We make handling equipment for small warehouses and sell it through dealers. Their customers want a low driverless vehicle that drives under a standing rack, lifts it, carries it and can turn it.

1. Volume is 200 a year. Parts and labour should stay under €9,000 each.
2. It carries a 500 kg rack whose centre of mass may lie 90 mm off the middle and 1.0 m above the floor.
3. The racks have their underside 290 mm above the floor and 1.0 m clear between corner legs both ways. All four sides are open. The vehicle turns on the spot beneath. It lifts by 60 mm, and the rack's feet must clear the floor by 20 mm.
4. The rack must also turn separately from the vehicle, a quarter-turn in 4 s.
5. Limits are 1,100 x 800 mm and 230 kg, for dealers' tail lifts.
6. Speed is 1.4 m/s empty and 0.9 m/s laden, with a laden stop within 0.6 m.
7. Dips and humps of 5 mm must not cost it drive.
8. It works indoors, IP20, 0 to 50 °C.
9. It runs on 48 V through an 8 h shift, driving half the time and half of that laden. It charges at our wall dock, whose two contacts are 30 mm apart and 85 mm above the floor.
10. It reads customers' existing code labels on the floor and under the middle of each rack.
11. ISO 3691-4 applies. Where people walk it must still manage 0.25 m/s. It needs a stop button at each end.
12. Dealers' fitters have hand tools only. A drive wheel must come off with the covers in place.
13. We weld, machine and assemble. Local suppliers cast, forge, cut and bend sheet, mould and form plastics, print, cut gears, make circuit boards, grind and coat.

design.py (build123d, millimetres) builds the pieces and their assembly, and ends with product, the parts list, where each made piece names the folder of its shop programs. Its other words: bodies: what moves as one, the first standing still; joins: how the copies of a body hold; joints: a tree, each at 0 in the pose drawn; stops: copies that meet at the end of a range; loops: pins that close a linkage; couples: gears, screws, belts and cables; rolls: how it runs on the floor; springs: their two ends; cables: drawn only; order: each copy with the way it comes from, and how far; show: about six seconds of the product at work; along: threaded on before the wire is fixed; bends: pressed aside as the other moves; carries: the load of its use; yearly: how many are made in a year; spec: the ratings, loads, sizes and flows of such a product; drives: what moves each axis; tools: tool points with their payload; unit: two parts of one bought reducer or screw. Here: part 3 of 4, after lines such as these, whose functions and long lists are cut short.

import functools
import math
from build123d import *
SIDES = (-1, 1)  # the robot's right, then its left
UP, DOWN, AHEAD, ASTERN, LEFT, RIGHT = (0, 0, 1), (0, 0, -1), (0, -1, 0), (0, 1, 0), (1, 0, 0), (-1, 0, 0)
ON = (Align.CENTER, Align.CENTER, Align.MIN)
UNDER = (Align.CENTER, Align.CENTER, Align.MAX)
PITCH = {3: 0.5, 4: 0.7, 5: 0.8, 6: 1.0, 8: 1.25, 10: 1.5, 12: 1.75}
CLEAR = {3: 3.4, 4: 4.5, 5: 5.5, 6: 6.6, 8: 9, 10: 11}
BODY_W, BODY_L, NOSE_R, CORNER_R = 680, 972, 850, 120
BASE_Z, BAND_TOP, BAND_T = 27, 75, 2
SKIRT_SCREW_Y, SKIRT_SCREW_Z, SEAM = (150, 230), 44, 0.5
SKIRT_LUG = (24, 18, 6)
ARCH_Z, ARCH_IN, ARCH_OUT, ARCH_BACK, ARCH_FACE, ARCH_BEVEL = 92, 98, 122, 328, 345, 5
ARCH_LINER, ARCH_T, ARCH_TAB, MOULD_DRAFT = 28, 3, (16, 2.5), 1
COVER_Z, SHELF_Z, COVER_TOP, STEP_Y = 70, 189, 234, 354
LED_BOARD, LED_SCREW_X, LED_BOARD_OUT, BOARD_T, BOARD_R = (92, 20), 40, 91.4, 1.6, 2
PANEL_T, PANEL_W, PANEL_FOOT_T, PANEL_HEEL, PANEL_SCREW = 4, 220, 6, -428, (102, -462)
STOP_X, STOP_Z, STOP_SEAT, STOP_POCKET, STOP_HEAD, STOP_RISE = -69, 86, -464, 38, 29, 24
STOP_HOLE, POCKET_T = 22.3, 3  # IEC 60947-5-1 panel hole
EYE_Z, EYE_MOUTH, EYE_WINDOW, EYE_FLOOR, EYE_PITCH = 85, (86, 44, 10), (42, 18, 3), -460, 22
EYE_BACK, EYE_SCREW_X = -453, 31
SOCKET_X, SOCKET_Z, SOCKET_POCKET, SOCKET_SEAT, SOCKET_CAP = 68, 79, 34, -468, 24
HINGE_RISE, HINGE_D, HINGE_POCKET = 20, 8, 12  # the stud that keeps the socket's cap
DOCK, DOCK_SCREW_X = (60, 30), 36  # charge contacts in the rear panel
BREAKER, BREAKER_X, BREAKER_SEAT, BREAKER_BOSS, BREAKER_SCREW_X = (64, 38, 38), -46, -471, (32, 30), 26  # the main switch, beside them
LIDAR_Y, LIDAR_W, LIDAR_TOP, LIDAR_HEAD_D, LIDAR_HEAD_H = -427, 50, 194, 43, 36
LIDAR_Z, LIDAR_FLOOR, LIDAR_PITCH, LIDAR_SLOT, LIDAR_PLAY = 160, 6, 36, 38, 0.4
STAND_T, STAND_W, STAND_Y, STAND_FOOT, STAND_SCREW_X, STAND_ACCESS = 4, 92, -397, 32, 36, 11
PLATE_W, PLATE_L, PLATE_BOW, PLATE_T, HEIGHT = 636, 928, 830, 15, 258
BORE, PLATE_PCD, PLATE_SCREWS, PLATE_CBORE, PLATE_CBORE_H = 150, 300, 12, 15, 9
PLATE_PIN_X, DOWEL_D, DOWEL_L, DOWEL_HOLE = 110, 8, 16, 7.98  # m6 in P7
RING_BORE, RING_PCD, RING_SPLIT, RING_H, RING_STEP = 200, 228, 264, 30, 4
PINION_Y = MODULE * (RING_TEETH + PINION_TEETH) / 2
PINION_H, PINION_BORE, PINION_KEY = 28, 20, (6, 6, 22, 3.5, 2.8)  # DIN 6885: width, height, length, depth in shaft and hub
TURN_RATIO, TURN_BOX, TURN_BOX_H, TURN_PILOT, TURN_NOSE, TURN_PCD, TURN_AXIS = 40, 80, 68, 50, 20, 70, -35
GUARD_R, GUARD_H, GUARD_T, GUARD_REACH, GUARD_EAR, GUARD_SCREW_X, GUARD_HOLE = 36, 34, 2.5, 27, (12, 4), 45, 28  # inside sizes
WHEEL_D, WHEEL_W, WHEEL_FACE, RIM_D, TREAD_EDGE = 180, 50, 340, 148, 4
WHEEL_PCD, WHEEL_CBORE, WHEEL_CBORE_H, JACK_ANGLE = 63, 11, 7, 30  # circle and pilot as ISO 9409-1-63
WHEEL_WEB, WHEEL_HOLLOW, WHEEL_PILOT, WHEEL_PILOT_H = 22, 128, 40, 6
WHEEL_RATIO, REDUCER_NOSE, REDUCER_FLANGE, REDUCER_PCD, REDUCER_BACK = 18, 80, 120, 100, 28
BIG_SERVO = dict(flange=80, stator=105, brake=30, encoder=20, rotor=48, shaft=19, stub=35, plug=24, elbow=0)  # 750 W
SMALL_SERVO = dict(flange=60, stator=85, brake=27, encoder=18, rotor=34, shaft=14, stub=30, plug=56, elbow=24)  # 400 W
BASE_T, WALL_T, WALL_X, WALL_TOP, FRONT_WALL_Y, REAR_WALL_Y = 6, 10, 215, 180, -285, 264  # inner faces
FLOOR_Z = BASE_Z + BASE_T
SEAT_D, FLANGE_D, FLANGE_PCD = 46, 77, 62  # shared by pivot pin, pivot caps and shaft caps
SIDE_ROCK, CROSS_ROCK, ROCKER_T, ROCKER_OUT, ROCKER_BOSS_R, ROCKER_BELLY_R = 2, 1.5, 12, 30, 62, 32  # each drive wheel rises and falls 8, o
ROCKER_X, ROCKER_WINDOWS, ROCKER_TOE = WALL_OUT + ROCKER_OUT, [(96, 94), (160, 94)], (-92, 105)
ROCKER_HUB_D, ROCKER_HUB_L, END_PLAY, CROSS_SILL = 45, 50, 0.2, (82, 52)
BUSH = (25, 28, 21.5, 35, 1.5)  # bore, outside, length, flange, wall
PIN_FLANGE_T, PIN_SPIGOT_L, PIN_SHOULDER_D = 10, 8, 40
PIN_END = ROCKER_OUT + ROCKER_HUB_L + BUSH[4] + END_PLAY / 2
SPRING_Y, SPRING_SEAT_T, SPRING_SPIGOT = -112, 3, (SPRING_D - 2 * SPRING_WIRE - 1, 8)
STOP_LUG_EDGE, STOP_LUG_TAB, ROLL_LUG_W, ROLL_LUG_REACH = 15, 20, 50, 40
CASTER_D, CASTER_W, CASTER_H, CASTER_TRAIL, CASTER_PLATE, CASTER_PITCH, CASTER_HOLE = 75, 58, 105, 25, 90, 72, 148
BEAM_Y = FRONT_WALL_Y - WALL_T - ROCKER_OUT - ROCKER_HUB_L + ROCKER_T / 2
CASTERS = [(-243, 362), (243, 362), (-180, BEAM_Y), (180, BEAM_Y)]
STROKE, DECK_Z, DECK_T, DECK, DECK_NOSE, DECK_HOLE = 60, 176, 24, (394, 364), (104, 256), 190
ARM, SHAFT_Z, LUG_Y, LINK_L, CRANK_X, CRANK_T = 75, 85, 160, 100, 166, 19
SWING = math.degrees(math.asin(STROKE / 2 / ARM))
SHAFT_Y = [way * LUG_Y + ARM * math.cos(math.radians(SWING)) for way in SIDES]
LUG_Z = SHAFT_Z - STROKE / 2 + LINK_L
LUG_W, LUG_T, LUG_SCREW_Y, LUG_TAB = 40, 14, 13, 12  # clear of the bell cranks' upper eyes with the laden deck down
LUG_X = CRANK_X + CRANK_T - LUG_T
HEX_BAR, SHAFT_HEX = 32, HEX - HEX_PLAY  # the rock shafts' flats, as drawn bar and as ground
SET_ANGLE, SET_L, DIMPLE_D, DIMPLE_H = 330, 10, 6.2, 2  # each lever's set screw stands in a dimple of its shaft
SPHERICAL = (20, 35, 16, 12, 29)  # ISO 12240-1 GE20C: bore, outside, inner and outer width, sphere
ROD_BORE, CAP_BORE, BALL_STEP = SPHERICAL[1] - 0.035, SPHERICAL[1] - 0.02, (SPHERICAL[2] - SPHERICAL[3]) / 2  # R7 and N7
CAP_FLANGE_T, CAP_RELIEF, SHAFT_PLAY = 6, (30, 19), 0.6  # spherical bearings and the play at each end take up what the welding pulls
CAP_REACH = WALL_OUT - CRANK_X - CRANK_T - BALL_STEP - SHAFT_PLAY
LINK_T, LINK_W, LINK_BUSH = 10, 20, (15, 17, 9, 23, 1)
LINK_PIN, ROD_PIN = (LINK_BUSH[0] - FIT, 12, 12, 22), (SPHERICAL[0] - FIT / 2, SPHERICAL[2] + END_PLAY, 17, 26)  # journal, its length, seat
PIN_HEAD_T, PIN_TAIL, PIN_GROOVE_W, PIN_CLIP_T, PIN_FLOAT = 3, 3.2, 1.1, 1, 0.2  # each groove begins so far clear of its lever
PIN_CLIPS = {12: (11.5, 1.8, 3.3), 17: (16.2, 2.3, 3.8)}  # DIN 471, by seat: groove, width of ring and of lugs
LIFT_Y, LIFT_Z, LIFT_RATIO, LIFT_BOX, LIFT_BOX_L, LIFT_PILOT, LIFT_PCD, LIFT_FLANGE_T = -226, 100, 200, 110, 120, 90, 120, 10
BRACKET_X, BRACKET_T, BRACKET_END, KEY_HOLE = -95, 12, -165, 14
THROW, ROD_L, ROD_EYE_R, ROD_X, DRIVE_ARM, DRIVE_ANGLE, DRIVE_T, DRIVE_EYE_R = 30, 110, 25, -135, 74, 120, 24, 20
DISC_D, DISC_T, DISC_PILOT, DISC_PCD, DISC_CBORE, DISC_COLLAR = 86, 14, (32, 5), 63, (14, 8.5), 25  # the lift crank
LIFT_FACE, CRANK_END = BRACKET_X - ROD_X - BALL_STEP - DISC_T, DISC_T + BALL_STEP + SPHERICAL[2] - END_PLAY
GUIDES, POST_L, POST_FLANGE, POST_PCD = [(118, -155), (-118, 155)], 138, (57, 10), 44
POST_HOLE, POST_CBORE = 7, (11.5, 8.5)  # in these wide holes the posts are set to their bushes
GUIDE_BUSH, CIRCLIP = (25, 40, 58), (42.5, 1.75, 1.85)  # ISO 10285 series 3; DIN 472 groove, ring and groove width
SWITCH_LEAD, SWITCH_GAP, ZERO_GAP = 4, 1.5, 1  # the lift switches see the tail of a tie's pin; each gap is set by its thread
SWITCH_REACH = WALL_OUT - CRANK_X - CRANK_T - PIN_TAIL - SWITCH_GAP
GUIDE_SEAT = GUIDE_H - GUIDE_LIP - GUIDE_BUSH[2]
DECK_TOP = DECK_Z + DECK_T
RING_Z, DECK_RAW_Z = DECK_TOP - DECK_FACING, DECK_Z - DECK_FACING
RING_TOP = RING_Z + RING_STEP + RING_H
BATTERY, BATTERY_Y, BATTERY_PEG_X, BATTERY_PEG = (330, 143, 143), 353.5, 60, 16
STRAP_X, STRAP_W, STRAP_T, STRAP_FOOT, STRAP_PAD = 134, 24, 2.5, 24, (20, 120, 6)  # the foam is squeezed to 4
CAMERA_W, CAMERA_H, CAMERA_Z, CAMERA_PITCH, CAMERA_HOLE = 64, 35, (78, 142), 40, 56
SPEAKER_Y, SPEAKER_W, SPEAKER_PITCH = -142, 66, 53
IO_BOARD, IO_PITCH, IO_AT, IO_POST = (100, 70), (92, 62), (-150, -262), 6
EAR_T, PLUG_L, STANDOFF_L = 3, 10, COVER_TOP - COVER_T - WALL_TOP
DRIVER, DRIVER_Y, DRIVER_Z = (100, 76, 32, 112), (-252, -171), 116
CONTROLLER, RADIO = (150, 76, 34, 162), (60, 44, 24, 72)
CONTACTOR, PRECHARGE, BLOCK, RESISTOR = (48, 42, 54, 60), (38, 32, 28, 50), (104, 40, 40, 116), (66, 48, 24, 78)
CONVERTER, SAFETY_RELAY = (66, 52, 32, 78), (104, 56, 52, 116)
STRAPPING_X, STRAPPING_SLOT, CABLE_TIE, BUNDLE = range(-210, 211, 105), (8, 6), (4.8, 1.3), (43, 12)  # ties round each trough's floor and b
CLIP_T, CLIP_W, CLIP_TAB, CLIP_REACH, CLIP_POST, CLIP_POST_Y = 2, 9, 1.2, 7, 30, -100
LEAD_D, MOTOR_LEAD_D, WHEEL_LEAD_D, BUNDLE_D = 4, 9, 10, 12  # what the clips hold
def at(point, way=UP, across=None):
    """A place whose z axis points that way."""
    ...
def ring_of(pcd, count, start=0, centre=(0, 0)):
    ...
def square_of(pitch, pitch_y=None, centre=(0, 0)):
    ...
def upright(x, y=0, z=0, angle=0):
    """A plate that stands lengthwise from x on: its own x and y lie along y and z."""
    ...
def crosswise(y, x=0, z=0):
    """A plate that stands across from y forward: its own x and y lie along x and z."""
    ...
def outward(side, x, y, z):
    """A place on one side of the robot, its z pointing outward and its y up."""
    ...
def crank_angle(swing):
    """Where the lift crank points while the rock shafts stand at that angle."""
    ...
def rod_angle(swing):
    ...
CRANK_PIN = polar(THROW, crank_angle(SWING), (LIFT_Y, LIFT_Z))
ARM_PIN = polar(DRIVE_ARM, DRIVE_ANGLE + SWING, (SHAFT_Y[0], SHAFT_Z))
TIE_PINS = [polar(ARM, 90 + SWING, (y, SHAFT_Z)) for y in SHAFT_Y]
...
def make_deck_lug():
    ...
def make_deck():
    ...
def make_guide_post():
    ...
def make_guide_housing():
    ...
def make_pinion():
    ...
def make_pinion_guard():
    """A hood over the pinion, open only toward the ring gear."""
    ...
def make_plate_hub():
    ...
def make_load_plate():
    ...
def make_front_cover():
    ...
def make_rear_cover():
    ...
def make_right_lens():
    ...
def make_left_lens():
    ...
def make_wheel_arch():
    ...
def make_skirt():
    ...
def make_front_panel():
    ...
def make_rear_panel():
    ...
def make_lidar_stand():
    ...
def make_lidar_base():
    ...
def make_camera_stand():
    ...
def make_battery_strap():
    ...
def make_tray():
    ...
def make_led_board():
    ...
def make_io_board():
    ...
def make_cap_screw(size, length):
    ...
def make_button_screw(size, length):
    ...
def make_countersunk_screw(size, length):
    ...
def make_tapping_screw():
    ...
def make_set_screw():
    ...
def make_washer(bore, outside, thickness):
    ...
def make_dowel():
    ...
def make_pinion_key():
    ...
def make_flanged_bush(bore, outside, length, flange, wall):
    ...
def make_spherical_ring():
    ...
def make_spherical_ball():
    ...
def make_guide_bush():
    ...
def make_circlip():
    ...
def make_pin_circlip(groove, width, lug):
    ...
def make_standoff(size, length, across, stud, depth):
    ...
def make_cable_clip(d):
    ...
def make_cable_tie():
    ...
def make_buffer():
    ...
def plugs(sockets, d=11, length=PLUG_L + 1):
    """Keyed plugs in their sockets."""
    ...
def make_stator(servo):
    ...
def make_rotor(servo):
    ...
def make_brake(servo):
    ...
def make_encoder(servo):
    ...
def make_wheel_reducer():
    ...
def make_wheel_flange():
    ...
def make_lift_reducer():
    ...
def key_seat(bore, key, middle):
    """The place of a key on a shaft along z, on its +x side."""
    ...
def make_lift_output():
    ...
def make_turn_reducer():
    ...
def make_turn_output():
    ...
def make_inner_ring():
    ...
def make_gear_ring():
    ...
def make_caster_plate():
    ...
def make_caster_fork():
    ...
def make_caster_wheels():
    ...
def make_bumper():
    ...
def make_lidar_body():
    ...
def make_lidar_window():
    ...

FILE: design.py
def make_depth_camera():
    with BuildPart() as camera:
        Box(EYE_WINDOW[0] + 8, EYE_WINDOW[1] + 6, 20, align=UNDER)
        Box(2 * EYE_SCREW_X + 10, 12, EAR_T, align=UNDER)
        with BuildSketch():
            RectangleRounded(EYE_WINDOW[0] - 1, EYE_WINDOW[1] - 1, EYE_WINDOW[2])
        extrude(amount=EYE_BACK - EYE_FLOOR - 1)
        plugs(EYE_PLUGS)
        with Locations(*[(side * EYE_SCREW_X, 0) for side in SIDES]):
            Hole(CLEAR[3] / 2)
    return camera.part


def make_camera_eye():
    with BuildPart() as eye:
        steps(0, (11, 2.5))
        fillet(rims(eye, (11, 2.5)), 2)
    return eye.part


def make_code_camera():
    with BuildPart() as camera:
        with BuildSketch():
            RectangleRounded(CAMERA_W, CAMERA_W, 6)
        extrude(amount=CAMERA_H / 2, both=True)
        steps(CAMERA_H / 2, (50, CAMERA_H / 2 + 2), (18, CAMERA_H / 2 + 8))  # ring light and lens
        plugs(CAMERA_PLUGS)
        with Locations(*[crosswise(-CAMERA_W / 2, side * CAMERA_PITCH / 2) for side in SIDES]):
            Hole(2, 8)
    return camera.part


def make_panel_body(collar, collar_h, barrel, depth, sockets):
    """The fixed part of a control or socket: its collar lies on the panel at z = 0."""
    with BuildPart() as body:
        steps(-depth, (barrel - 2, -12), (barrel, 0), (collar, collar_h))
        chamfer(rims(body, (collar, collar_h)), 0.5)
        plugs(sockets, 6, 4)
    return body.part


def make_panel_nut(barrel):
    with BuildPart() as nut:
        with BuildSketch():
            RegularPolygon(barrel / 2 + 2, 6, major_radius=False)
            Circle(barrel / 2, mode=Mode.SUBTRACT)
        extrude(amount=-4)
    return nut.part


def make_stop_head():
    with BuildPart() as head:
        steps(6, (18, 11), (STOP_HEAD, STOP_RISE))
        chamfer(rims(head, (STOP_HEAD, STOP_RISE)), 4)
        fillet(rims(head, (STOP_HEAD, 11), (STOP_HEAD, STOP_RISE - 4), (STOP_HEAD - 8, STOP_RISE)), 2)
    return head.part


def make_selector():
    with BuildPart() as selector:
        add(make_panel_body(18, 2, 16, 19, BUTTON_PLUGS))
        with BuildSketch():
            SlotOverall(15, 5, rotation=90)
        extrude(amount=9)
    return selector.part


def make_breaker():
    with BuildPart() as breaker:  # its face lies behind the panel at z = 0
        Box(*BREAKER, align=UNDER)
        Box(*BREAKER_BOSS, POCKET_T, align=ON)
        with Locations((6, 0, POCKET_T)):
            Box(7, BREAKER_BOSS[1] - 4, 8, align=ON)  # handle of both poles
        plugs(BREAKER_PLUGS, 12)
        with Locations(*BREAKER_SCREWS):
            Cylinder(1.5, 6, align=UNDER, mode=Mode.SUBTRACT)
    return breaker.part


def make_socket_cap():
    with BuildPart() as cap:
        steps(3, (SOCKET_CAP, 9))
        with Locations((0, HINGE_RISE)):
            steps(0.5, (HINGE_D, 11))
        chamfer(rims(cap, (SOCKET_CAP, 9), (HINGE_D, 11)), 1.5)
        with Locations((0, HINGE_RISE / 2, 6)):
            Box(HINGE_D - 2, HINGE_RISE, 2)  # strap
        with Locations((0, 0, 9)):
            Box(14, 4, 3, align=ON)
            Hole(1, 0.5)
    return cap.part


def make_dock_block():
    with BuildPart() as block:
        Box(*DOCK, 13, align=ON)
        Box(2 * DOCK_SCREW_X + 10, DOCK[1] - 10, EAR_T, align=UNDER)
        plugs(DOCK_PLUGS, 11, 30)
        with Locations(*[(side * DOCK[0] / 4, 0, 13) for side in SIDES]):
            Cylinder(3, 11, align=UNDER, mode=Mode.SUBTRACT)
        with Locations(*[(side * DOCK_SCREW_X, 0) for side in SIDES]):
            Hole(CLEAR[3] / 2)
    return block.part


def make_dock_contact():
    with BuildPart() as contact:
        Box(22, 22, 2, align=ON)
        chamfer(contact.edges().group_by(Axis.Z)[-1], 0.5)
        steps(-10, (6, 0))  # terminal stud
    return contact.part


def make_switch():
    with BuildPart() as switch:  # M8 x 1, seated on its lock nut
        steps(-SWITCH_REACH, (8, 12))
        with BuildSketch():
            RegularPolygon(6.5, 6, major_radius=False)
        extrude(amount=4)
    return switch.part


def make_zero_switch():
    with BuildPart() as switch:  # M8 x 1, seated on its lock nut
        steps(ZERO_GAP + DECK_RAW_Z - RING_Z - RING_STEP, (8, 12))
        with BuildSketch():
            RegularPolygon(6.5, 6, major_radius=False)
        extrude(amount=4)
    return switch.part


def make_speaker():
    with BuildPart() as speaker:
        with BuildSketch():
            RectangleRounded(SPEAKER_W, SPEAKER_W, 6.5)
            holes(square_of(SPEAKER_PITCH), CLEAR[4])
        extrude(amount=EAR_T)
        Cone(30, 18, 16, align=ON)
        steps(16, (40, 28))
        Cone(27, 8, 12, align=ON, mode=Mode.SUBTRACT)
        plugs(SPEAKER_PLUGS, 6, 8)
    return speaker.part


def cased(case, sockets, plug_d=11):
    """A case on two ears, with its plugs."""
    length, width, height, pitch = case
    with BuildPart() as unit:
        with BuildSketch():
            RectangleRounded(length, width, 3)
        extrude(amount=height)
        chamfer(unit.edges().group_by(Axis.Z)[-1], 1.5)
        with BuildSketch():
            RectangleRounded(pitch + 9, min(width - 8, 30), 3)
            holes([(way * pitch / 2, 0) for way in SIDES], CLEAR[4])
        extrude(amount=EAR_T)
        plugs(sockets, plug_d)
    return unit.part


def finned(case, sockets, fins):
    """A case with cooling grooves at these places along its top."""
    with BuildPart() as unit:
        add(cased(case, sockets, 13))
        with Locations(*[(x, 0, case[2]) for x in fins]):
            Box(3, case[1], 5, align=UNDER, mode=Mode.SUBTRACT)
    return unit.part


def make_servo_driver():
    return finned(DRIVER, DRIVER_PLUGS, range(-42, -20, 6))


def make_controller():
    return finned(CONTROLLER, CONTROLLER_PLUGS, range(-64, 65, 8))


def make_radio():
    with BuildPart() as radio:
        add(cased(RADIO, RADIO_PLUGS))
        with Locations(*[(x, 0, RADIO[2]) for x in (-18, 18)]):
            Cylinder(4, 18, align=ON)  # stub aerials
    return radio.part


def make_battery_pad():
    with BuildPart() as pad:
        Box(*STRAP_PAD, align=UNDER)
    return pad.part


def make_battery():
    with BuildPart() as pack:
        with BuildSketch():
            RectangleRounded(*BATTERY[:2], 6)
        extrude(amount=BATTERY[2])
        fillet(pack.edges().group_by(Axis.Z)[-1], 3)
        with Locations(*[(side * BATTERY_PEG_X, 0) for side in SIDES]):
            Cone(BATTERY_PEG / 2 - 1, BATTERY_PEG / 2, BASE_T - 1, align=UNDER)
        with Locations((0, 10, BATTERY[2])):
            Box(110, 50, 22, align=UNDER, mode=Mode.SUBTRACT)
            Box(110, 14, 8, align=UNDER)  # handle
        with Locations(*[(side * BATTERY_POD_AT[0], *BATTERY_POD_AT[1:]) for side in SIDES]):
            Box(*BATTERY_POD)
        plugs(BATTERY_PLUGS, 13)
    return pack.part


def around(places, spots, z=0):
    """Screw seats at these spots of each place."""
    return [place * Pos(*spot, z) for place in places for spot in spots]


def level(spots, z, way=UP):
    return [at((*spot, z), way) for spot in spots]


def inboard(side, x, thickness):
    """Where a lengthwise plate begins whose inner face lies so far from the middle."""
    return x if side > 0 else -x - thickness


if __name__ == "__main__":
    side_wall, end_band, skirt_lug, skirt, arch = make_side_wall(), make_end_band(), make_skirt_lug(), make_skirt(), make_wheel_arch()
    side_rocker, rocker_hub, caster_pad, buffer = make_side_rocker(), make_rocker_hub(), make_caster_pad(), make_buffer()
    caster_plate, caster_fork, caster_wheels, wheel, tread = make_caster_plate(), make_caster_fork(), make_caster_wheels(), make_wheel(), make_tread()
    wheel_reducer, wheel_flange = make_wheel_reducer(), make_wheel_flange()
    big, small = ([make(servo) for make in (make_stator, make_rotor, make_brake, make_encoder)] for servo in (BIG_SERVO, SMALL_SERVO))
    rock_shaft, shaft_cap, bell_crank, tie, lift_link, deck_lug = make_rock_shaft(), make_shaft_cap(), make_bell_crank(), make_tie(), make_lift_link(), make_deck_lug()
    guide_post, guide_housing, guide_bush, circlip, pivot_cap, stop_lug = make_guide_post(), make_guide_housing(), make_guide_bush(), make_circlip(), make_pivot_cap(), make_stop_lug()
    bush, link_bush, link_pin, lug_pin, pin_circlip = make_flanged_bush(*BUSH), make_flanged_bush(*LINK_BUSH), make_link_pin(), make_lug_pin(), make_pin_circlip(*PIN_CLIPS[LINK_PIN[2]])
    spherical_ring, spherical_ball, set_screw, dowel, tapping_screw = make_spherical_ring(), make_spherical_ball(), make_set_screw(), make_dowel(), make_tapping_screw()
    end_washer, cover_washer = make_washer(10.5, 30, 2.5), make_washer(5.3, 15, 1)
    cover_post, board_post, clip_post = make_standoff(5, STANDOFF_L, 8, 8, 10), make_standoff(3, IO_POST, 5.5, 4, 5), make_standoff(4, CLIP_POST, 7, 8, 8)
    bumper, led_board, strap, driver, code_camera, switch = make_bumper(), make_led_board(), make_battery_strap(), make_servo_driver(), make_code_camera(), make_switch()
    contactor, camera_eye, dock_contact, battery_pad = cased(CONTACTOR, CONTACTOR_PLUGS, 14), make_camera_eye(), make_dock_contact(), make_battery_pad()
    stop_body, stop_head, stop_nut = make_panel_body(26, 6, 22, 25, STOP_PLUGS), make_stop_head(), make_panel_nut(22)
    button, button_nut, right_lens, left_lens = make_panel_body(18, 2, 16, 19, BUTTON_PLUGS), make_panel_nut(16), make_right_lens(), make_left_lens()
    trough, cable_tie, lead_clip, wheel_clip, bundle_clip = make_cable_trough(), make_cable_tie(), make_cable_clip(LEAD_D), make_cable_clip(WHEEL_LEAD_D), make_cable_clip(BUNDLE_D)
    roll_lug, traction_spring, spring_seat = make_roll_lug(), make_traction_spring(), make_spring_seat()
    cap, button_head, countersunk_head = make_cap_screw, make_button_screw, make_countersunk_screw

    hubs = [pivot * Pos(0, 0, ROCKER_OUT) for pivot in PIVOTS]
    cranks = [upright(inboard(side, CRANK_X, CRANK_T), y, SHAFT_Z, SWING) for y in SHAFT_Y for side in SIDES]
    drive_arm = upright(ROD_X, SHAFT_Y[0], SHAFT_Z, SWING)
    link_pins, lug_pins = ([outward(side, CRANK_X + CRANK_T, y, z) for side, y in LINKS] for z in (LUG_Z - LINK_L, LUG_Z))
    tie_pins = [at((side * CRANK_X, *spot), (-side, 0, 0)) for spot in TIE_PINS for side in SIDES]
    rod_pins = [outward(-1, -ROD_X, *spot) for spot in (CRANK_PIN, ARM_PIN)]
    bearings = [*(pin * Pos(0, 0, SPHERICAL[2] / 2) for pin in rod_pins), *(place * Pos(0, 0, SPHERICAL[3] / 2 - CAP_REACH) for place in CAPS)]
    groove, set_top = -PIN_FLOAT - (PIN_GROOVE_W + PIN_CLIP_T) / 2, SHAFT_HEX / 2 - DIMPLE_H + SET_L
    turn_output = TURN_DRIVE * Rot(0, 0, 90)
    end_washers = [*(pivot * Pos(0, 0, PIN_END) for pivot in PIVOTS), rod_pins[0] * Pos(0, 0, SPHERICAL[2])]
    skirts = [at((side * (BODY_W / 2 - BAND_T * (side == way)), 0, 0), (way, 0, 0), (0, way, 0)) for side in SIDES for way in SIDES]
    assembly = Compound(children=[
        Pos(0, 0, BASE_Z) * make_base_plate(),  # Base plate-1
        *[upright(inboard(side, WALL_X, WALL_T)) * side_wall for side in SIDES],  # Side wall
        crosswise(FRONT_WALL_Y) * make_front_wall(),  # Front wall-1
        crosswise(REAR_WALL_Y + WALL_T) * make_rear_wall(),  # Rear wall-1
        upright(BRACKET_X - BRACKET_T) * make_lift_bracket(),  # Lift bracket-1
        *[end * Pos(0, 0, BASE_Z) * end_band for end in ENDS],  # End band
        *[outward(side, BODY_W / 2 - BAND_T - tab - SKIRT_LUG[2], way * y, FLOOR_Z) * skirt_lug for side in SIDES for way in SIDES for y, tab in zip(SKIRT_SCREW_Y, (ARCH_TAB[1], 0))],  # Skirt lug
        *[place * trough for place in TROUGHS],  # Cable trough
        *[place * stop_lug for place in STOP_LUGS],  # Stop lug
        *[place * roll_lug for place in ROLL_LUGS],  # Roll lug
        *[place * buffer for place in level(BUFFERS, FLOOR_Z) + [lug * at((ROLL_LUG_REACH, 0, 0), DOWN) for lug in ROLL_LUGS] + level(BUFFERS, STOP_LUG_Z, DOWN)],  # Rocker buffer
        *[place * spring_seat for place in level(SPRINGS, SPRING_Z) + level(SPRINGS, STOP_LUG_Z, DOWN)],  # Spring seat
        *[place * traction_spring for place in level(SPRINGS, SPRING_Z + SPRING_SEAT_T)],  # Traction spring
        *[place * cap(6, 20) for place in level(SPRINGS, ROCKER_SILL, DOWN) + level(SPRINGS, STOP_LUG_Z + WALL_T)],  # Spring seat screw, thread lock
        *[pivot * pivot_cap for pivot in PIVOTS[:2]],  # Pivot cap
        PIVOTS[2] * make_pivot_pin(),  # Pivot pin-1
        *[place * cap(6, 20) for place in around(PIVOTS, ring_of(FLANGE_PCD, 4, 45), PIN_FLANGE_T)],  # Pivot screw
        *[upright(inboard(side, ROCKER_X, ROCKER_T)) * side_rocker for side in SIDES],  # Side rocker
        crosswise(BEAM_Y + ROCKER_T / 2) * make_cross_rocker(),  # Cross rocker-1
        *[hub * rocker_hub for hub in hubs],  # Rocker hub
        *[hub * end * bush for hub in hubs for end in (Rot(180, 0, 0), Pos(0, 0, ROCKER_HUB_L))],  # Rocker bush
        *[place * end_washer for place in end_washers],  # End washer
        *[place * Pos(0, 0, 2.5) * cap(10, 20) for place in end_washers],  # End screw, thread lock
        *[place * caster_pad for place in level(CASTERS, CASTER_H)],  # Caster pad
        *[Pos(*spot) * caster_plate for spot in CASTERS],  # Caster plate
        *[Pos(*spot) * caster_fork for spot in CASTERS],  # Caster fork
        *[upright(x, y + CASTER_TRAIL, CASTER_D / 2) * caster_wheels for x, y in CASTERS],  # Caster wheels
        *[place * cap(8, 16) for place in around(level(CASTERS, CASTER_H - 6, DOWN), square_of(CASTER_PITCH))],  # Caster screw, thread lock
        *[axle * wheel_reducer for axle in AXLES],  # Wheel reducer
        *[axle * wheel_flange for axle in AXLES],  # Wheel flange
        *[motor * big[0] for motor in WHEEL_MOTORS],  # Wheel motor
        *[motor * big[1] for motor in WHEEL_MOTORS],  # Wheel rotor
        *[motor * big[2] for motor in WHEEL_MOTORS],  # Wheel brake
        *[motor * big[3] for motor in WHEEL_MOTORS],  # Wheel encoder
        *[place * cap(8, 20) for place in around(AXLES, ring_of(REDUCER_PCD, 8, 22.5), ROCKER_T)],  # Reducer screw
        *[place * wheel for place in WHEELS],  # Wheel
        *[place * tread for place in WHEELS],  # Tread
        *[place * cap(6, 25) for place in around(WHEELS, ring_of(WHEEL_PCD, 6), -WHEEL_CBORE_H)],  # Wheel screw, thread lock
        LIFT_DRIVE * make_lift_reducer(),  # Lift reducer-1
        LIFT_OUTPUT * make_lift_output(),  # Lift output-1
        LIFT_MOTOR * small[0],  # Lift motor-1
        LIFT_MOTOR * small[1],  # Lift rotor-1
        LIFT_MOTOR * small[2],  # Lift brake-1
        LIFT_MOTOR * small[3],  # Lift encoder-1
        *[place * cap(8, 20) for place in around([LIFT_DRIVE], ring_of(LIFT_PCD, 4, 45), BRACKET_T)],  # Lift reducer screw
        LIFT_CRANK * make_lift_crank(),  # Lift crank-1
        *[place * cap(8, 16) for place in around([LIFT_CRANK], DISC_SCREWS, DISC_T - DISC_CBORE[1])],  # Crank screw, thread lock
        upright(ROD_X - BALL_STEP - SPHERICAL[3], *CRANK_PIN, rod_angle(SWING)) * make_connecting_rod(),  # Connecting rod-1
        *[place * spherical_ring for place in bearings],  # Spherical bearing ring
        *[place * spherical_ball for place in bearings],  # Spherical bearing ball
        rod_pins[1] * make_rod_pin(),  # Rod pin-1
        rod_pins[1] * Pos(0, 0, groove - DRIVE_T) * make_pin_circlip(*PIN_CLIPS[ROD_PIN[2]]),  # Rod pin circlip-1
        *[upright(0, y, SHAFT_Z, SWING + SET_ANGLE - 90) * rock_shaft for y in SHAFT_Y],  # Rock shaft
        drive_arm * make_drive_arm(),  # Drive arm-1
        *[place * bell_crank for place in cranks],  # Bell crank
        *[place * set_screw_seat(CRANK_T, set_top) * set_screw for place in cranks],  # Set screw, thread lock
        drive_arm * set_screw_seat(DRIVE_T, set_top) * set_screw,  # Set screw, thread lock-5
        *[place * shaft_cap for place in CAPS[:2]],  # Shaft cap
        *[place * countersunk_head(5, 16) for place in around(CAPS[:2], ring_of(FLANGE_PCD, 4, 45), CAP_FLANGE_T)],  # Cap screw
        *[upright(inboard(side, CRANK_X - LINK_BUSH[4] - LINK_T, LINK_T), *TIE_PINS[0]) * tie for side in SIDES],  # Tie
        *[upright(inboard(side, CRANK_X + CRANK_T + LINK_BUSH[4], LINK_T), y, LUG_Z - LINK_L, 90) * lift_link for side, y in LINKS],  # Lift link
        *[pin * at((0, 0, LINK_BUSH[4]), DOWN) * link_bush for pin in link_pins + lug_pins + tie_pins],  # Link bush
        *[pin * link_pin for pin in link_pins + tie_pins],  # Link pin
        *[pin * lug_pin for pin in lug_pins],  # Lug pin
        *[pin * Pos(0, 0, groove - grip) * pin_circlip for pins, grip in ((link_pins + tie_pins, CRANK_T), (lug_pins, LUG_T)) for pin in pins],  # Pin circlip
        *[upright(inboard(side, LUG_X, LUG_T), y, LUG_Z) * deck_lug for side, y in LINKS],  # Deck lug
        *[place * cap(6, 35) for place in level(LUG_SCREWS, DECK_TOP)],  # Lug screw
        *[place * guide_housing for place in level(GUIDES, FLOOR_Z)],  # Guide housing
        *[place * guide_bush for place in level(GUIDES, FLOOR_Z + GUIDE_SEAT)],  # Guide bush
        *[place * circlip for place in level(GUIDES, FLOOR_Z + GUIDE_SEAT + GUIDE_BUSH[2] + 0.05)],  # Circlip
        *[place * countersunk_head(6, 20) for place in level(GUIDE_SCREWS, BASE_Z, DOWN)],  # Guide screw
        *[place * guide_post for place in level(GUIDES, DECK_Z)],  # Guide post
        *[place * cap(6, 25) for place in level(POST_SCREWS, DECK_TOP - POST_CBORE[1])],  # Post screw, thread lock
        Pos(0, 0, DECK_Z) * make_deck(),  # Deck-1
        TURN_DRIVE * make_turn_reducer(),  # Turn reducer-1
        turn_output * make_turn_output(),  # Turn output-1
        TURN_MOTOR * small[0],  # Turn motor-1
        TURN_MOTOR * small[1],  # Turn rotor-1
        TURN_MOTOR * small[2],  # Turn brake-1
        TURN_MOTOR * small[3],  # Turn encoder-1
        *[place * countersunk_head(6, 35) for place in level(TURN_SCREWS, DECK_TOP)],  # Turn reducer screw
        turn_output * key_seat(PINION_BORE, PINION_KEY, PINION_Z - DECK_Z + PINION_H / 2) * make_pinion_key(),  # Pinion key-1
        turn_output * Pos(0, 0, PINION_Z - DECK_Z) * make_pinion(),  # Pinion-1
        Pos(0, PINION_Y, TURN_SHAFT_END) * make_washer(8.4, 24, 2),  # Pinion washer-1
        Pos(0, PINION_Y, TURN_SHAFT_END + 2) * button_head(8, 16),  # Pinion screw, thread lock-1
        Pos(0, PINION_Y, DECK_TOP) * make_pinion_guard(),  # Pinion guard-1
        *[place * cap(4, 10) for place in level(GUARD_SCREWS, DECK_TOP + GUARD_EAR[1])],  # Guard screw, nylon patch lock
        Pos(0, 0, RING_Z) * make_inner_ring(),  # Slewing inner ring-1
        Pos(0, 0, RING_Z + RING_STEP) * make_gear_ring(),  # Slewing gear ring-1
        *[place * cap(8, 35) for place in level(RING_SCREWS, RING_Z + RING_H - 9)],  # Ring screw
        *[place * dowel for place in level(RING_PINS, RING_Z - DOWEL_L + 6) + level(PLATE_PINS, HEIGHT - PLATE_T - DOWEL_L + 6)],  # Dowel
        Pos(0, 0, RING_TOP) * make_plate_hub(),  # Plate hub-1
        Pos(0, 0, HEIGHT - PLATE_T) * make_load_plate(),  # Load plate-1
        *[place * cap(8, 35) for place in level(PLATE_HOLES, HEIGHT - PLATE_CBORE_H)],  # Plate screw
        *[place * switch for place in SWITCHES[:3]],  # Lift limit switch
        SWITCHES[3] * make_zero_switch(),  # Zero switch-1
        Location() * make_camera_stand(),  # Camera stand-1
        *[place * code_camera for place in CAMERAS],  # Code camera
        *[crosswise(-CAMERA_W / 2 - STAND_T, side * CAMERA_PITCH / 2, z) * cap(4, 10) for z in CAMERA_Z for side in SIDES],  # Camera screw
        Location() * make_lidar_stand(),  # Lidar stand-1
        Pos(0, LIDAR_Y, LIDAR_Z - LIDAR_FLOOR) * make_lidar_base(),  # Lidar base-1
        Pos(0, LIDAR_Y, LIDAR_Z) * make_lidar_body(),  # Lidar body-1
        Pos(0, LIDAR_Y, LIDAR_TOP) * make_lidar_window(),  # Lidar window-1
        *[place * cap(4, 16) for place in level(LIDAR_SCREWS, LIDAR_Z - LIDAR_FLOOR - STAND_T, DOWN)],  # Lidar screw
        *[place * button_head(5, 10) for place in level(CAMERA_STAND_SCREWS, FLOOR_Z + STAND_T)],  # Stand screw, thread lock

        *[place * countersunk_head(4, 10) for place in level(LIDAR_STAND_SCREWS, BASE_Z, DOWN)],  # Lidar stand screw, thread lock
        Pos(0, SPEAKER_Y, FLOOR_Z) * make_speaker(),  # Speaker-1
        *[place * cap(4, 8) for place in level(SPEAKER_SCREWS, FLOOR_Z + EAR_T)],  # Speaker screw, thread lock
        Pos(0, BATTERY_Y, FLOOR_Z) * make_battery(),  # Battery-1
        *[Pos(side * STRAP_X, 0, 0) * strap for side in SIDES],  # Battery strap
        *[Pos(side * STRAP_X, BATTERY_Y, WALL_TOP) * battery_pad for side in SIDES],  # Battery pad
        *[place * button_head(5, 8) for place in level(STRAP_SCREWS[:2], WALL_TOP + STRAP_T) + level(STRAP_SCREWS[2:], FLOOR_Z + STRAP_T)],  # Strap screw, thread lock
        *[place * contactor for place in CONTACTORS],  # Contactor
        PRECHARGE_AT * cased(PRECHARGE, PRECHARGE_PLUGS, 9),  # Precharge relay-1
        RESISTOR_AT * finned(RESISTOR, RESISTOR_PLUGS, range(-26, 9, 6)),  # Brake resistor-1
        BLOCK_AT * cased(BLOCK, BLOCK_PLUGS),  # Fuse block-1
        CONVERTER_AT * cased(CONVERTER, CONVERTER_PLUGS),  # Converter-1
        RELAY_AT * cased(SAFETY_RELAY, RELAY_PLUGS, 9),  # Safety relay-1
        *[place * driver for place in DRIVERS],  # Servo driver
        Pos(0, 0, WALL_TOP) * make_tray(),  # Tray-1
        *[place * button_head(5, 12) for place in level(TRAY_SCREWS, TRAY_TOP)],  # Tray screw, thread lock
        CONTROLLER_AT * make_controller(),  # Controller-1
        RADIO_AT * make_radio(),  # Radio-1
        *[place * cap(4, 8) for place in ears([(place, DRIVER) for place in DRIVERS] + TRAY_UNITS + FLOOR_UNITS)],  # Case screw, thread lock
        *[place * board_post for place in level(IO_SCREWS, TRAY_TOP)],  # Board standoff
        IO_PLACE * make_io_board(),  # IO board-1
        *[place * button_head(3, 6) for place in around([IO_PLACE], square_of(*IO_PITCH), BOARD_T)],  # Board screw
        MOTOR_CLIP * make_cable_clip(MOTOR_LEAD_D),  # Motor cable clip-1
        *[place * lead_clip for place in LEAD_CLIPS],  # Cable clip
        *[place * bundle_clip for place in BUNDLE_CLIPS],  # Bundle clip
        *[place * clip_post for place in level(CLIP_POSTS, WALL_TOP)],  # Clip standoff
        *[place * wheel_clip for place in WHEEL_CLIPS],  # Wheel cable clip
        *[place * Pos(x, 0) * cable_tie for place in TROUGHS for x in STRAPPING_X],  # Cable tie
        *[place * cap(4, 6) for place in CLIP_SCREWS],  # Clip screw, thread lock
        Location() * make_front_panel(),  # Front panel-1
        ENDS[1] * make_rear_panel(),  # Rear panel-1
        *[place * button_head(5, 12) for place in level(PANEL_SCREWS, FLOOR_Z + PANEL_FOOT_T)],  # Panel screw, nylon patch lock
        *[place * stop_body for place in STOPS],  # Emergency stop body
        *[place * stop_head for place in STOPS],  # Emergency stop button
        *[place * Pos(0, 0, -POCKET_T) * stop_nut for place in STOPS],  # Emergency stop nut
        EYE * make_depth_camera(),  # Depth camera-1
        *[place * camera_eye for place in around([EYE], [(side * EYE_PITCH / 2, 0) for side in SIDES], EYE_BACK - EYE_FLOOR - 1)],  # Depth camera lens
        SOCKET * make_panel_body(SOCKET_CAP + 2, 3, 20, 25, SOCKET_PLUGS),  # Charge socket-1
        SOCKET * make_socket_cap(),  # Charge socket cap-1
        SOCKET * Pos(0, 0, -POCKET_T) * make_panel_nut(20),  # Charge socket nut-1
        DOCK_AT * make_dock_block(),  # Dock block-1
        *[place * dock_contact for place in around([DOCK_AT], [(side * DOCK[0] / 4, 0) for side in SIDES], 13)],  # Dock contact
        *[place * at((side * x, 0, -EAR_T), DOWN) * tapping_screw for place, x in ((EYE, EYE_SCREW_X), (DOCK_AT, DOCK_SCREW_X)) for side in SIDES],  # Tapping screw
        *[place * button for place in BUTTONS[:2]],  # Push button
        *[place * Pos(0, 0, -POCKET_T) * button_nut for place in BUTTONS[:2]],  # Push button nut
        BUTTONS[2] * make_selector(),  # Brake release switch-1
        BUTTONS[2] * Pos(0, 0, -POCKET_T) * button_nut,  # Brake release nut-1
        BREAKER_AT * make_breaker(),  # Breaker-1
        *[place * button_head(3, 8) for place in around([BREAKER_AT], BREAKER_SCREWS, POCKET_T)],  # Breaker screw, nylon patch lock
        *[end * Pos(0, 0, BASE_Z) * bumper for end in ENDS],  # Bumper edge
        *[outward(side, ARCH_BACK, 0, ARCH_Z) * arch for side in SIDES],  # Wheel arch
        *[place * skirt for place in skirts],  # Skirt
        *[outward(side, BODY_W / 2, way * y, SKIRT_SCREW_Z) * button_head(5, 10) for side in SIDES for way in SIDES for y in SKIRT_SCREW_Y],  # Skirt screw, nylon patch lock
        *[place * cover_post for place in level(COVER_SCREWS, WALL_TOP)],  # Cover standoff
        Location() * make_front_cover(),  # Front cover-1
        ENDS[1] * make_rear_cover(),  # Rear cover-1
        *[lamp * right_lens for lamp in LAMPS[::2]],  # Right lens
        *[lamp * left_lens for lamp in LAMPS[1::2]],  # Left lens
        *[place * led_board for place in LED_BOARDS],  # LED board
        *[place * at((way * LED_SCREW_X, 0, 0), DOWN) * tapping_screw for place in LED_BOARDS for way in SIDES],  # LED screw
        *[place * cover_washer for place in level(COVER_SCREWS, COVER_TOP)],  # Cover washer
        *[place * button_head(5, 12) for place in level(COVER_SCREWS, COVER_TOP + 1)],  # Cover screw, nylon patch lock
    ])


def some(name, *numbers):
    """Copies of a piece by their numbers; one range stands for all in it."""
    return [f"{name}-{k}" for number in numbers for k in (number if isinstance(number, range) else [number])]


def lot(name, count, which=1):
    """The first, second or later run of so many copies of a piece."""
    return some(name, range((which - 1) * count + 1, which * count + 1))


def made(name, material, finish, **more):
    return {name: {"folder": name.lower().replace(" ", "_"), "material": material, "finish": finish, **more}}


def bought(name, what, material, finish, grams, *threads, **more):
    return {name: {"bought": what, "material": material, "finish": finish, "grams": grams, **({"threads": list(threads)} if threads else {}), **more}}


def thread(male, d, start, end, pitch=None):
    return {"male": male, "d": d, "pitch": pitch or PITCH[d], "from": list(start), "to": list(end)}


def threads_down(d, spots, top, depth):
    return [thread(False, d, (*spot, top), (*spot, top - depth)) for spot in spots]


def servo(name, what, grams):
    return {**bought(f"{name} motor", what, "aluminium and electrical steel", "black paint", grams[0]), **bought(f"{name} rotor", what, "steel and magnets", "steel", grams[1]),
            **bought(f"{name} brake", what, "steel", "dark grey paint", grams[2]), **bought(f"{name} encoder", what, "aluminium", "#b02020 paint", grams[3])}


def put(copies, way=UP, travel=260):
    return {"put": [copies] if isinstance(copies, str) else copies, "from": list(way), "travel": travel}


def group(name, *members):
    return {"group": name, "steps": list(members)}


def hinge(name, on, moves, point, axis, **more):
    return {"name": name, "type": "hinge", "on": on, "moves": moves, "at": list(point), "axis": list(axis), **more}


S355, FRAME_COAT, ZINC, BLACK = "structural steel S355", "#26282b paint", "zinc steel", "#161616 plastic"
WHEEL_DRIVE = "servo gearmotor 48 V 750 W 2.39 N m 3000 rpm, brake 3.2 N m for emergency stops of 500 J, absolute safety encoder with sine and cosine tracks, planetary hub reducer 18:1"
LIFT_GEARMOTOR = "servo gearmotor 48 V 400 W 1.27 N m 3000 rpm, brake 2.2 N m, absolute encoder, planetary reducer 200:1, output flange on a crossed roller bearing for 10 kN at 50 mm"
TURN_GEARMOTOR = "servo gearmotor 48 V 400 W 1.27 N m 3000 rpm, brake 2.2 N m, absolute encoder, right-angle reducer 40:1"
SLEWING_RING = "four-point ball slewing ring 200 x 365 x 34, sealed, 144 outer teeth module 2.5, static 180 kN"
CASTER = "twin-wheel swivel caster 75 x 58 polyurethane, plate 90 x 90, 250 kg"
SPHERICAL_BEARING = "spherical plain bearing GE20C 20 x 35 x 16, PTFE-lined, 31 kN"
LIDAR = "2D lidar scanner 270 degrees, 25 m, 24 V 4 W, Ethernet, 16 field sets on four select inputs, zone and fault outputs, not safety rated"
RELAY = "configurable safety relay 24 V, PL e, with speed and direction monitor for two encoders, twelve two-channel inputs, two feedback inputs, eight safe outputs of 2 A, four field select outputs"
STOP = "emergency stop button 22 mm, 30 mm head, short body, twist release, 2 NC"
DEPTH_CAMERA, CHARGE_SOCKET = "stereo depth camera, USB 5 V 2 W", "charge socket 20 mm, 2 poles, 58 V 15 A, with cap"
DOCK_BLOCK, PUSH_BUTTON = "charge dock contact block, 2 poles, 58 V 30 A", "panel push button 16 mm, momentary, short body, 24 V 3 A"
SELECTOR = "panel selector switch 16 mm, 2 positions, maintained, short body, 2 NO, 24 V 3 A"
LOCKS = {**dict.fromkeys(("End", "Post", "Crank", "Set", "Wheel", "Caster", "Pinion", "Stand", "Lidar stand", "Strap", "Tray", "Case", "Speaker", "Clip", "Spring seat"), ", thread lock"),
         **dict.fromkeys(("Skirt", "Panel", "Cover", "Guard", "Breaker"), ", nylon patch lock")}
BUSH_MATERIAL = "mild steel strip with sintered bronze and PTFE lining"
HANDS, CORNERS, OUT = ("right", "left"), ("right rear", "left rear", "right front", "left front"), (RIGHT, LEFT)
SHAFTS, ROCKERS = ("front shaft", "rear shaft"), ("right rocker", "left rocker", "cross rocker")
LINK_NAMES = [f"{end} {hand} link" for end in ("front", "rear") for hand in HANDS]
SHAFT_CAPS, ROCKS = (*lot("Shaft cap", 2), *lot("Pivot cap", 2)), (SIDE_ROCK, SIDE_ROCK, CROSS_ROCK)
CASTER_ROCKERS = (*ROCKERS[:2], ROCKERS[2], ROCKERS[2])
CRANK_SWEEP = crank_angle(SWING) - crank_angle(-SWING)
ROD_MID = ROD_X - SPHERICAL[2] / 2
LINK_MID, TIE_MID = CRANK_X + CRANK_T + LINK_BUSH[4] + LINK_T / 2, CRANK_X - LINK_BUSH[4] - LINK_T / 2

pieces = {
    **made("Base plate", S355, FRAME_COAT), **made("Side wall", S355, FRAME_COAT), **made("Front wall", S355, FRAME_COAT), **made("Rear wall", S355, FRAME_COAT),
    **made("Lift bracket", S355, FRAME_COAT), **made("End band", "mild steel S235", FRAME_COAT), **made("Skirt lug", S355, FRAME_COAT), **made("Skirt", "mild steel S235", FRAME_COAT),
    **made("Side rocker", S355, "#50555a paint"), **made("Cross rocker", S355, "#50555a paint"), **made("Rocker hub", S355, "#50555a paint"), **made("Caster pad", S355, "#50555a paint"),
    **made("Link pin", "alloy steel 42CrMo4", "blackened steel"), **made("Lug pin", "alloy steel 42CrMo4", "blackened steel"), **made("Rod pin", "alloy steel 42CrMo4", "blackened steel"),
    **made("Pivot pin", "alloy steel 42CrMo4", "blackened steel"), **made("Pivot cap", "alloy steel 42CrMo4", "blackened steel"), **made("Wheel", "ductile iron", "#232323 paint"),
    **made("Tread", "rubber", "black rubber"),
    **made("Rock shaft", "alloy steel 42CrMo4", "blackened steel"), **made("Shaft cap", "steel C45", "blackened steel"), **made("Bell crank", S355, ZINC), **made("Drive arm", S355, ZINC),
    **made("Lift crank", "steel C45", "blackened steel"), **made("Connecting rod", S355, ZINC), **made("Tie", S355, ZINC), **made("Lift link", S355, ZINC), **made("Deck lug", S355, ZINC),
    **made("Deck", S355, ZINC), **made("Guide post", "alloy steel 42CrMo4", "blackened steel"), **made("Guide housing", "aluminium 6061-T6", "aluminium"),
    **made("Pinion", "alloy steel 42CrMo4", "blackened steel"), **made("Pinion guard", "PA12", BLACK), **made("Plate hub", "aluminium 6061-T6", "#161616 paint"),
    **made("Load plate", "aluminium 6061-T6", "#d2d2d2 paint"),
    **made("Front cover", "ABS", "#c4c4c6 paint"), **made("Rear cover", "ABS", "#c4c4c6 paint"),
    **made("Right lens", "PC", "#aeeaec plastic"), **made("Left lens", "PC", "#aeeaec plastic"),
    **made("Wheel arch", "ABS", "#232323 plastic"), **made("Front panel", "PA12", BLACK), **made("Rear panel", "PA12", BLACK),
    **made("Lidar base", "aluminium 6061-T6", "aluminium"), **made("Lidar stand", "mild steel S235", ZINC), **made("Camera stand", "mild steel S235", ZINC),
    **made("Battery strap", "mild steel S235", ZINC), **made("Tray", "aluminium 6061-T6", "aluminium"), **made("LED board", "FR4", "white"), **made("IO board", "FR4", "green"),
    **made("Cable trough", "mild steel S235", FRAME_COAT), **made("Stop lug", S355, FRAME_COAT), **made("Roll lug", S355, FRAME_COAT),
    **made("Traction spring", "spring steel", "blackened steel"), **made("Spring seat", "steel C45", "blackened steel"),
    **servo("Wheel", WHEEL_DRIVE, (1900, 750, 600, 150)), **servo("Lift", LIFT_GEARMOTOR, (950, 330, 350, 80)), **servo("Turn", TURN_GEARMOTOR, (950, 330, 350, 80)),
    **bought("Wheel reducer", WHEEL_DRIVE, "steel", "blackened steel", 1700, *threads_down(8, ring_of(REDUCER_PCD, 8, 22.5), 0, 10)),
    **bought("Wheel flange", WHEEL_DRIVE, "steel", "steel", 1500, *threads_down(6, ring_of(WHEEL_PCD, 6), WHEEL_FACE - WHEEL_WEB - ROCKER_X, 13)),
    **bought("Lift reducer", LIFT_GEARMOTOR, "steel", "#8a8f96 paint", 3400, *threads_down(8, ring_of(LIFT_PCD, 4, 45), 0, LIFT_FLANGE_T)),
    **bought("Lift output", LIFT_GEARMOTOR, "steel", "steel", 3000, *threads_down(8, OUTPUT_THREADS, LIFT_FACE, 13)),
    **bought("Turn reducer", TURN_GEARMOTOR, "aluminium", "#8a8f96 paint", 1300, *threads_down(6, ring_of(TURN_PCD, 4, 45), 0, 15)),
    **bought("Turn output", TURN_GEARMOTOR, "steel", "steel", 450, *threads_down(8, [(0, 0)], TURN_SHAFT_END - DECK_Z, 17)),
    **bought("Slewing inner ring", SLEWING_RING, "bearing steel", "steel", 5200),
    **bought("Slewing gear ring", SLEWING_RING, "bearing steel", "blackened steel", 10000, *threads_down(8, PLATE_HOLES, RING_H, RING_H)),
    **bought("Caster plate", CASTER, "steel", ZINC, 600), **bought("Caster fork", CASTER, "steel", ZINC, 500), **bought("Caster wheels", CASTER, "polyurethane on aluminium", "#55585c plastic", 400),
    **bought("Rocker bush", "flanged composite bush 25 x 28 x 21.5, flange 35", BUSH_MATERIAL, "tin-plated steel", 24),
    **bought("Link bush", "flanged composite bush 15 x 17 x 9, flange 23", BUSH_MATERIAL, "tin-plated steel", 5),
    **bought("Spherical bearing ring", SPHERICAL_BEARING, "bearing steel", "steel", 32), **bought("Spherical bearing ball", SPHERICAL_BEARING, "bearing steel", "steel", 33),
    **bought("Guide bush", "self-aligning linear plain bush 25 x 40 x 58, PTFE-lined, 0.5 degrees, 7 kN", "aluminium with PTFE lining", "aluminium", 110),
    **bought("Circlip", "bore circlip DIN 472 40 x 1.75", "spring steel", "blackened steel", 5, flexible=True),
    **bought("Pin circlip", "shaft circlip DIN 471 12 x 1, groove 11.5 x 1.1", "spring steel", "blackened steel", 0.5, flexible=True),
    **bought("Rod pin circlip", "shaft circlip DIN 471 17 x 1, groove 16.2 x 1.1", "spring steel", "blackened steel", 0.8, flexible=True),
    **bought("Pinion key", "parallel key DIN6885 A 6 x 6 x 22, steel C45", "steel C45", "bright steel", 6),
    **bought("End washer", "large or penny washer ISO7093 M10, 30 x 2.5, zinc steel", "steel", ZINC, 12),
    **bought("Pinion washer", "large or penny washer ISO7093 M8, 24 x 2, zinc steel", "steel", ZINC, 6),
    **bought("Cover washer", "large or penny washer ISO7093 M5, 15 x 1, zinc steel", "steel", ZINC, 1),
    **bought("Rocker buffer", "polyurethane stop buffer 25 x 15, 90 Shore A, one stud M6 x 6", "polyurethane rubber", "black rubber", 17, thread(True, 6, (0, 0, 0), (0, 0, -BASE_T))),
    **bought("Cover standoff", "male-female hexagon standoff M5 x 50 + 8, 8 across flats, steel", "steel", ZINC, 21,
             thread(True, 5, (0, 0, 0), (0, 0, -8)), *threads_down(5, [(0, 0)], STANDOFF_L, 10)),
    **bought("Board standoff", "male-female hexagon standoff M3 x 6 + 4, 5.5 across flats, brass", "brass", "brass", 1,
             thread(True, 3, (0, 0, 0), (0, 0, -4)), *threads_down(3, [(0, 0)], IO_POST, 5)),
    **bought("Clip standoff", "male-female hexagon standoff M4 x 30 + 8, 7 across flats, steel", "steel", ZINC, 10,
             thread(True, 4, (0, 0, 0), (0, 0, -8)), *threads_down(4, [(0, 0)], CLIP_POST, 8)),
    **bought("Cable tie", "cable tie 4.8 x 200, nylon, 220 N", "pa66", BLACK, 1.5, flexible=True),
    **bought("Wheel cable clip", "rubber-lined P-clip DIN 3016, 10 mm, 9 wide, M4", "steel", ZINC, 4), **bought("Bundle clip", "rubber-lined P-clip DIN 3016, 12 mm, 9 wide, M4", "steel", ZINC, 5),
    **bought("Motor cable clip", "rubber-lined P-clip DIN 3016, 9 mm, 9 wide, M4", "steel", ZINC, 4), **bought("Cable clip", "rubber-lined P-clip DIN 3016, 4 mm, 9 wide, M4", "steel", ZINC, 2),
    **bought("Battery", "lithium iron phosphate battery pack 48 V 30 Ah, 70 A continuous, 150 A for 10 s, with protection board, thermistor, CAN and charger contact", "steel case", "#2a4f8a paint", 14500),
    **bought("Battery pad", "self-adhesive EPDM foam strip 20 x 6, cut to 120", "foam", "black rubber", 2),
    **bought("Breaker", "panel DC circuit breaker and main switch, 2 poles, 63 A 80 V, slow, with a 6 A fused control outlet", "plastic", BLACK, 220, *threads_down(3, BREAKER_SCREWS, 0, 6)),
    **bought("Contactor", "DC contactor 100 A 80 V with mirror contact, coil 24 V 3 W with suppressor", "plastic", BLACK, 300),
    **bought("Precharge relay", "precharge module 80 V: relay with 22 ohm in series, coil 24 V 1 W", "plastic", BLACK, 60),
    **bought("Brake resistor", "aluminium-clad braking resistor 2.2 ohm, 1.6 kJ in 1 s, with thermal switch that opens at 120 C", "aluminium", "aluminium", 160),
    **bought("Fuse block", "fused distribution block, 2 poles, 80 V, slow fuses 2 x 30 A and 2 x 20 A", "plastic", "#6c7075 plastic", 240),
    **bought("Converter", "DC-DC converter 48 V to 24 V 200 W", "aluminium", "aluminium", 240),
    **bought("Safety relay", RELAY, "plastic", "#e8c414 plastic", 420),
    **bought("Servo driver", "servo driver 48 V, 20 A rated, 60 A peak, CAN, 24 V logic supply, two-channel safe torque off, brake output with its own supply, braking chopper, encoder pass-through", "aluminium", "#33363a paint", 420),
    **bought("Controller", "navigation controller 24 V 20 W with inertial sensor, CAN, RS485, Ethernet, USB and audio", "aluminium", "#3c4046 paint", 750),
    **bought("Radio", "Wi-Fi client with two aerials, 2 W over Ethernet", "plastic", "#d8d8d8 plastic", 90),
    **bought("Speaker", "loudspeaker 66 x 66 x 28, 8 ohm, 5 W", "steel", "blackened steel", 135),
    **bought("Lidar body", LIDAR, "aluminium", "aluminium", 110, *(thread(False, 4, (*spot, 0), (*spot, 8)) for spot in square_of(LIDAR_PITCH, LIDAR_PITCH / 2))),
    **bought("Lidar window", LIDAR, "PC", "#0a0a0a plastic", 30),
    **bought("Depth camera", DEPTH_CAMERA, "aluminium", "#55585c paint", 45), **bought("Depth camera lens", DEPTH_CAMERA, "glass", "chrome", 1),
    **bought("Code camera", "code reading camera with ring light, 24 V 5 W, Ethernet", "aluminium", "#2b2b2e paint", 190,
             *(thread(False, 4, (side * CAMERA_PITCH / 2, -CAMERA_W / 2, 0), (side * CAMERA_PITCH / 2, 8 - CAMERA_W / 2, 0)) for side in SIDES)),
    **bought("Lift limit switch", "inductive proximity sensor M8 x 50, PNP, 24 V, 3 mm, with lock nut", "nickel brass", "nickel", 20, thread(True, 8, (0, 0, 0), (0, 0, -SWITCH_REACH), 1)),
    **bought("Zero switch", "inductive proximity sensor M8 x 38, PNP, 24 V, 2 mm, with lock nut", "nickel brass", "nickel", 16, thread(True, 8, (0, 0, 0), (0, 0, -DECK_T - 2), 1)),
    **bought("Emergency stop body", STOP, "pa6", BLACK, 30, thread(True, 22, (0, 0, 0), (0, 0, -12), 1.5)), **bought("Emergency stop button", STOP, "pa6", "#f03c32 plastic", 8),
    **bought("Emergency stop nut", STOP, "pa6", "grey plastic", 3, thread(False, 22, (0, 0, 0), (0, 0, -4), 1.5)),
    **bought("Charge socket", CHARGE_SOCKET, "pa6", BLACK, 22, thread(True, 20, (0, 0, 0), (0, 0, -12), 1)), **bought("Charge socket cap", CHARGE_SOCKET, "pa6", BLACK, 4),
    **bought("Charge socket nut", CHARGE_SOCKET, "pa6", "grey plastic", 2, thread(False, 20, (0, 0, 0), (0, 0, -4), 1)),
    **bought("Dock block", DOCK_BLOCK, "PBT-GF30 V0", BLACK, 45, *threads_down(6, [(side * DOCK[0] / 4, 0) for side in SIDES], 13, 11)),
    **bought("Dock contact", DOCK_BLOCK, "copper", "copper", 11, thread(True, 6, (0, 0, 0), (0, 0, -10))),
    **bought("Push button", PUSH_BUTTON, "stainless steel 304", "stainless steel", 14, thread(True, 16, (0, 0, 0), (0, 0, -12), 1)),
    **bought("Push button nut", PUSH_BUTTON, "nickel brass", "nickel", 3, thread(False, 16, (0, 0, 0), (0, 0, -4), 1)),
    **bought("Brake release switch", SELECTOR, "pa6", BLACK, 12, thread(True, 16, (0, 0, 0), (0, 0, -12), 1)),
    **bought("Brake release nut", SELECTOR, "nickel brass", "nickel", 3, thread(False, 16, (0, 0, 0), (0, 0, -4), 1)),
    **bought("Bumper edge", "pressure-sensitive safety edge 14 x 9, self-adhesive, 2 channels, cut to length", "rubber EPDM", "black rubber", 110),
    "Dowel": {"bought": "ISO2338 8x16"},
    **{f"{name} screw{LOCKS.get(name, '')}": {"bought": size} for size, names in {
        "ISO4762 M4x6": ("Clip",), "ISO4762 M4x8": ("Speaker", "Case"), "ISO4762 M4x10": ("Camera", "Guard"), "ISO4762 M4x16": ("Lidar",), "ISO4762 M6x20": ("Pivot", "Spring seat"), "ISO4762 M6x25": ("Wheel", "Post"),
        "ISO4762 M8x16": ("Caster", "Crank"), "ISO4762 M8x20": ("Reducer", "Lift reducer"), "ISO4762 M8x35": ("Ring", "Plate"), "ISO4762 M6x35": ("Lug",),
        "ISO4762 M10x20": ("End",), "ISO10642 M4x10": ("Lidar stand",), "ISO10642 M5x16": ("Cap",), "ISO10642 M6x20": ("Guide",), "ISO10642 M6x35": ("Turn reducer",), "ISO7380 M8x16": ("Pinion",),
        "ISO7380 M3x6": ("Board",), "ISO7380 M3x8": ("Breaker",), "ISO7380 M5x8": ("Strap",), "ISO7380 M5x10": ("Stand", "Skirt"), "ISO7380 M5x12": ("Tray", "Panel", "Cover"),
        "ISO4026 M6x10": ("Set",), "TAPPING 2.9x9.5": ("Tapping", "LED")}.items() for name in names},
}
for name in ("Wheel screw, thread lock", "Plate screw", "Skirt screw, nylon patch lock"):
    pieces[name]["finish"] = "blackened steel"


def gearmotor(name, k, *output):
    return [f"{name} {part}-{k}" for part in ("reducer", "motor", "brake", "encoder", *output)]


def caster(k):
    return [f"Caster {part}-{k}" for part in ("plate", "fork", "wheels")]


def rocker_parts(k, casters):
    return [f"Rocker hub-{k}", *lot("Rocker bush", 2, k), *(copy for c in casters for copy in (f"Caster pad-{c}", f"Caster plate-{c}", *lot("Caster screw, thread lock", 4, c)))]


def shaft_parts(k):
    return [f"Rock shaft-{k}", *lot("Bell crank", 2, k), *lot("Set screw, thread lock", 2, k), *lot("Spherical bearing ball", 2, k + 1),
            *(copy for name in ("Link pin", "Pin circlip") for which in (k, k + 2) for copy in lot(name, 2, which))]


def spherical(k):
    return [f"Spherical bearing ring-{k}", f"Spherical bearing ball-{k}"]


bodies = {
    "frame": ["Base plate-1"],
    **{ROCKERS[k - 1]: [f"Side rocker-{k}", *rocker_parts(k, [k]), *gearmotor("Wheel", k), *lot("Reducer screw", 8, k), f"Spring seat-{k}", f"Spring seat screw, thread lock-{k}"] for k in (1, 2)},
    "cross rocker": ["Cross rocker-1", *rocker_parts(3, [3, 4])],
    **{f"{hand} wheel": [f"Wheel-{k}", f"Tread-{k}", f"Wheel flange-{k}", *lot("Wheel screw, thread lock", 6, k)] for k, hand in enumerate(HANDS, 1)},
    **{f"{hand} rotor": [f"Wheel rotor-{k}"] for k, hand in enumerate(HANDS, 1)},
    **{f"{corner} fork": [f"Caster fork-{k}"] for k, corner in enumerate(CORNERS, 1)},
    **{f"{corner} caster": [f"Caster wheels-{k}"] for k, corner in enumerate(CORNERS, 1)},
    "lift rotor": ["Lift rotor-1"],
    "crank": ["Lift crank-1", "Lift output-1", *lot("Crank screw, thread lock", len(DISC_SCREWS)), "Spherical bearing ball-1", "End washer-4", "End screw, thread lock-4"],
    "rod": ["Connecting rod-1", *lot("Spherical bearing ring", 2)],
    "front shaft": [*shaft_parts(1), "Drive arm-1", "Set screw, thread lock-5", "Rod pin-1", "Rod pin circlip-1", "Spherical bearing ball-2"],
    "rear shaft": shaft_parts(2),
    **{f"{hand} tie": [f"Tie-{k}", *some("Link bush", k + 8, k + 10)] for k, hand in enumerate(HANDS, 1)},
    **{name: [f"Lift link-{k}", *some("Link bush", k, k + 4)] for k, name in enumerate(LINK_NAMES, 1)},
    "deck": ["Deck-1", *lot("Deck lug", 4), *lot("Lug screw", 8), *lot("Lug pin", 4), *lot("Pin circlip", 4, 3), *lot("Guide post", 2),
             *lot("Post screw, thread lock", 8), *gearmotor("Turn", 1), *lot("Turn reducer screw", 4), "Slewing inner ring-1", *lot("Ring screw", 8), *lot("Dowel", 2),
             "Zero switch-1", "Pinion guard-1", *lot("Guard screw, nylon patch lock", 2)],
    "turn rotor": ["Turn rotor-1"],
    "pinion": ["Pinion-1", "Turn output-1", "Pinion key-1", "Pinion washer-1", "Pinion screw, thread lock-1"],
    "table": ["Load plate-1", "Plate hub-1", "Slewing gear ring-1", *lot("Dowel", 2, 2), *lot("Plate screw", PLATE_SCREWS)],
}
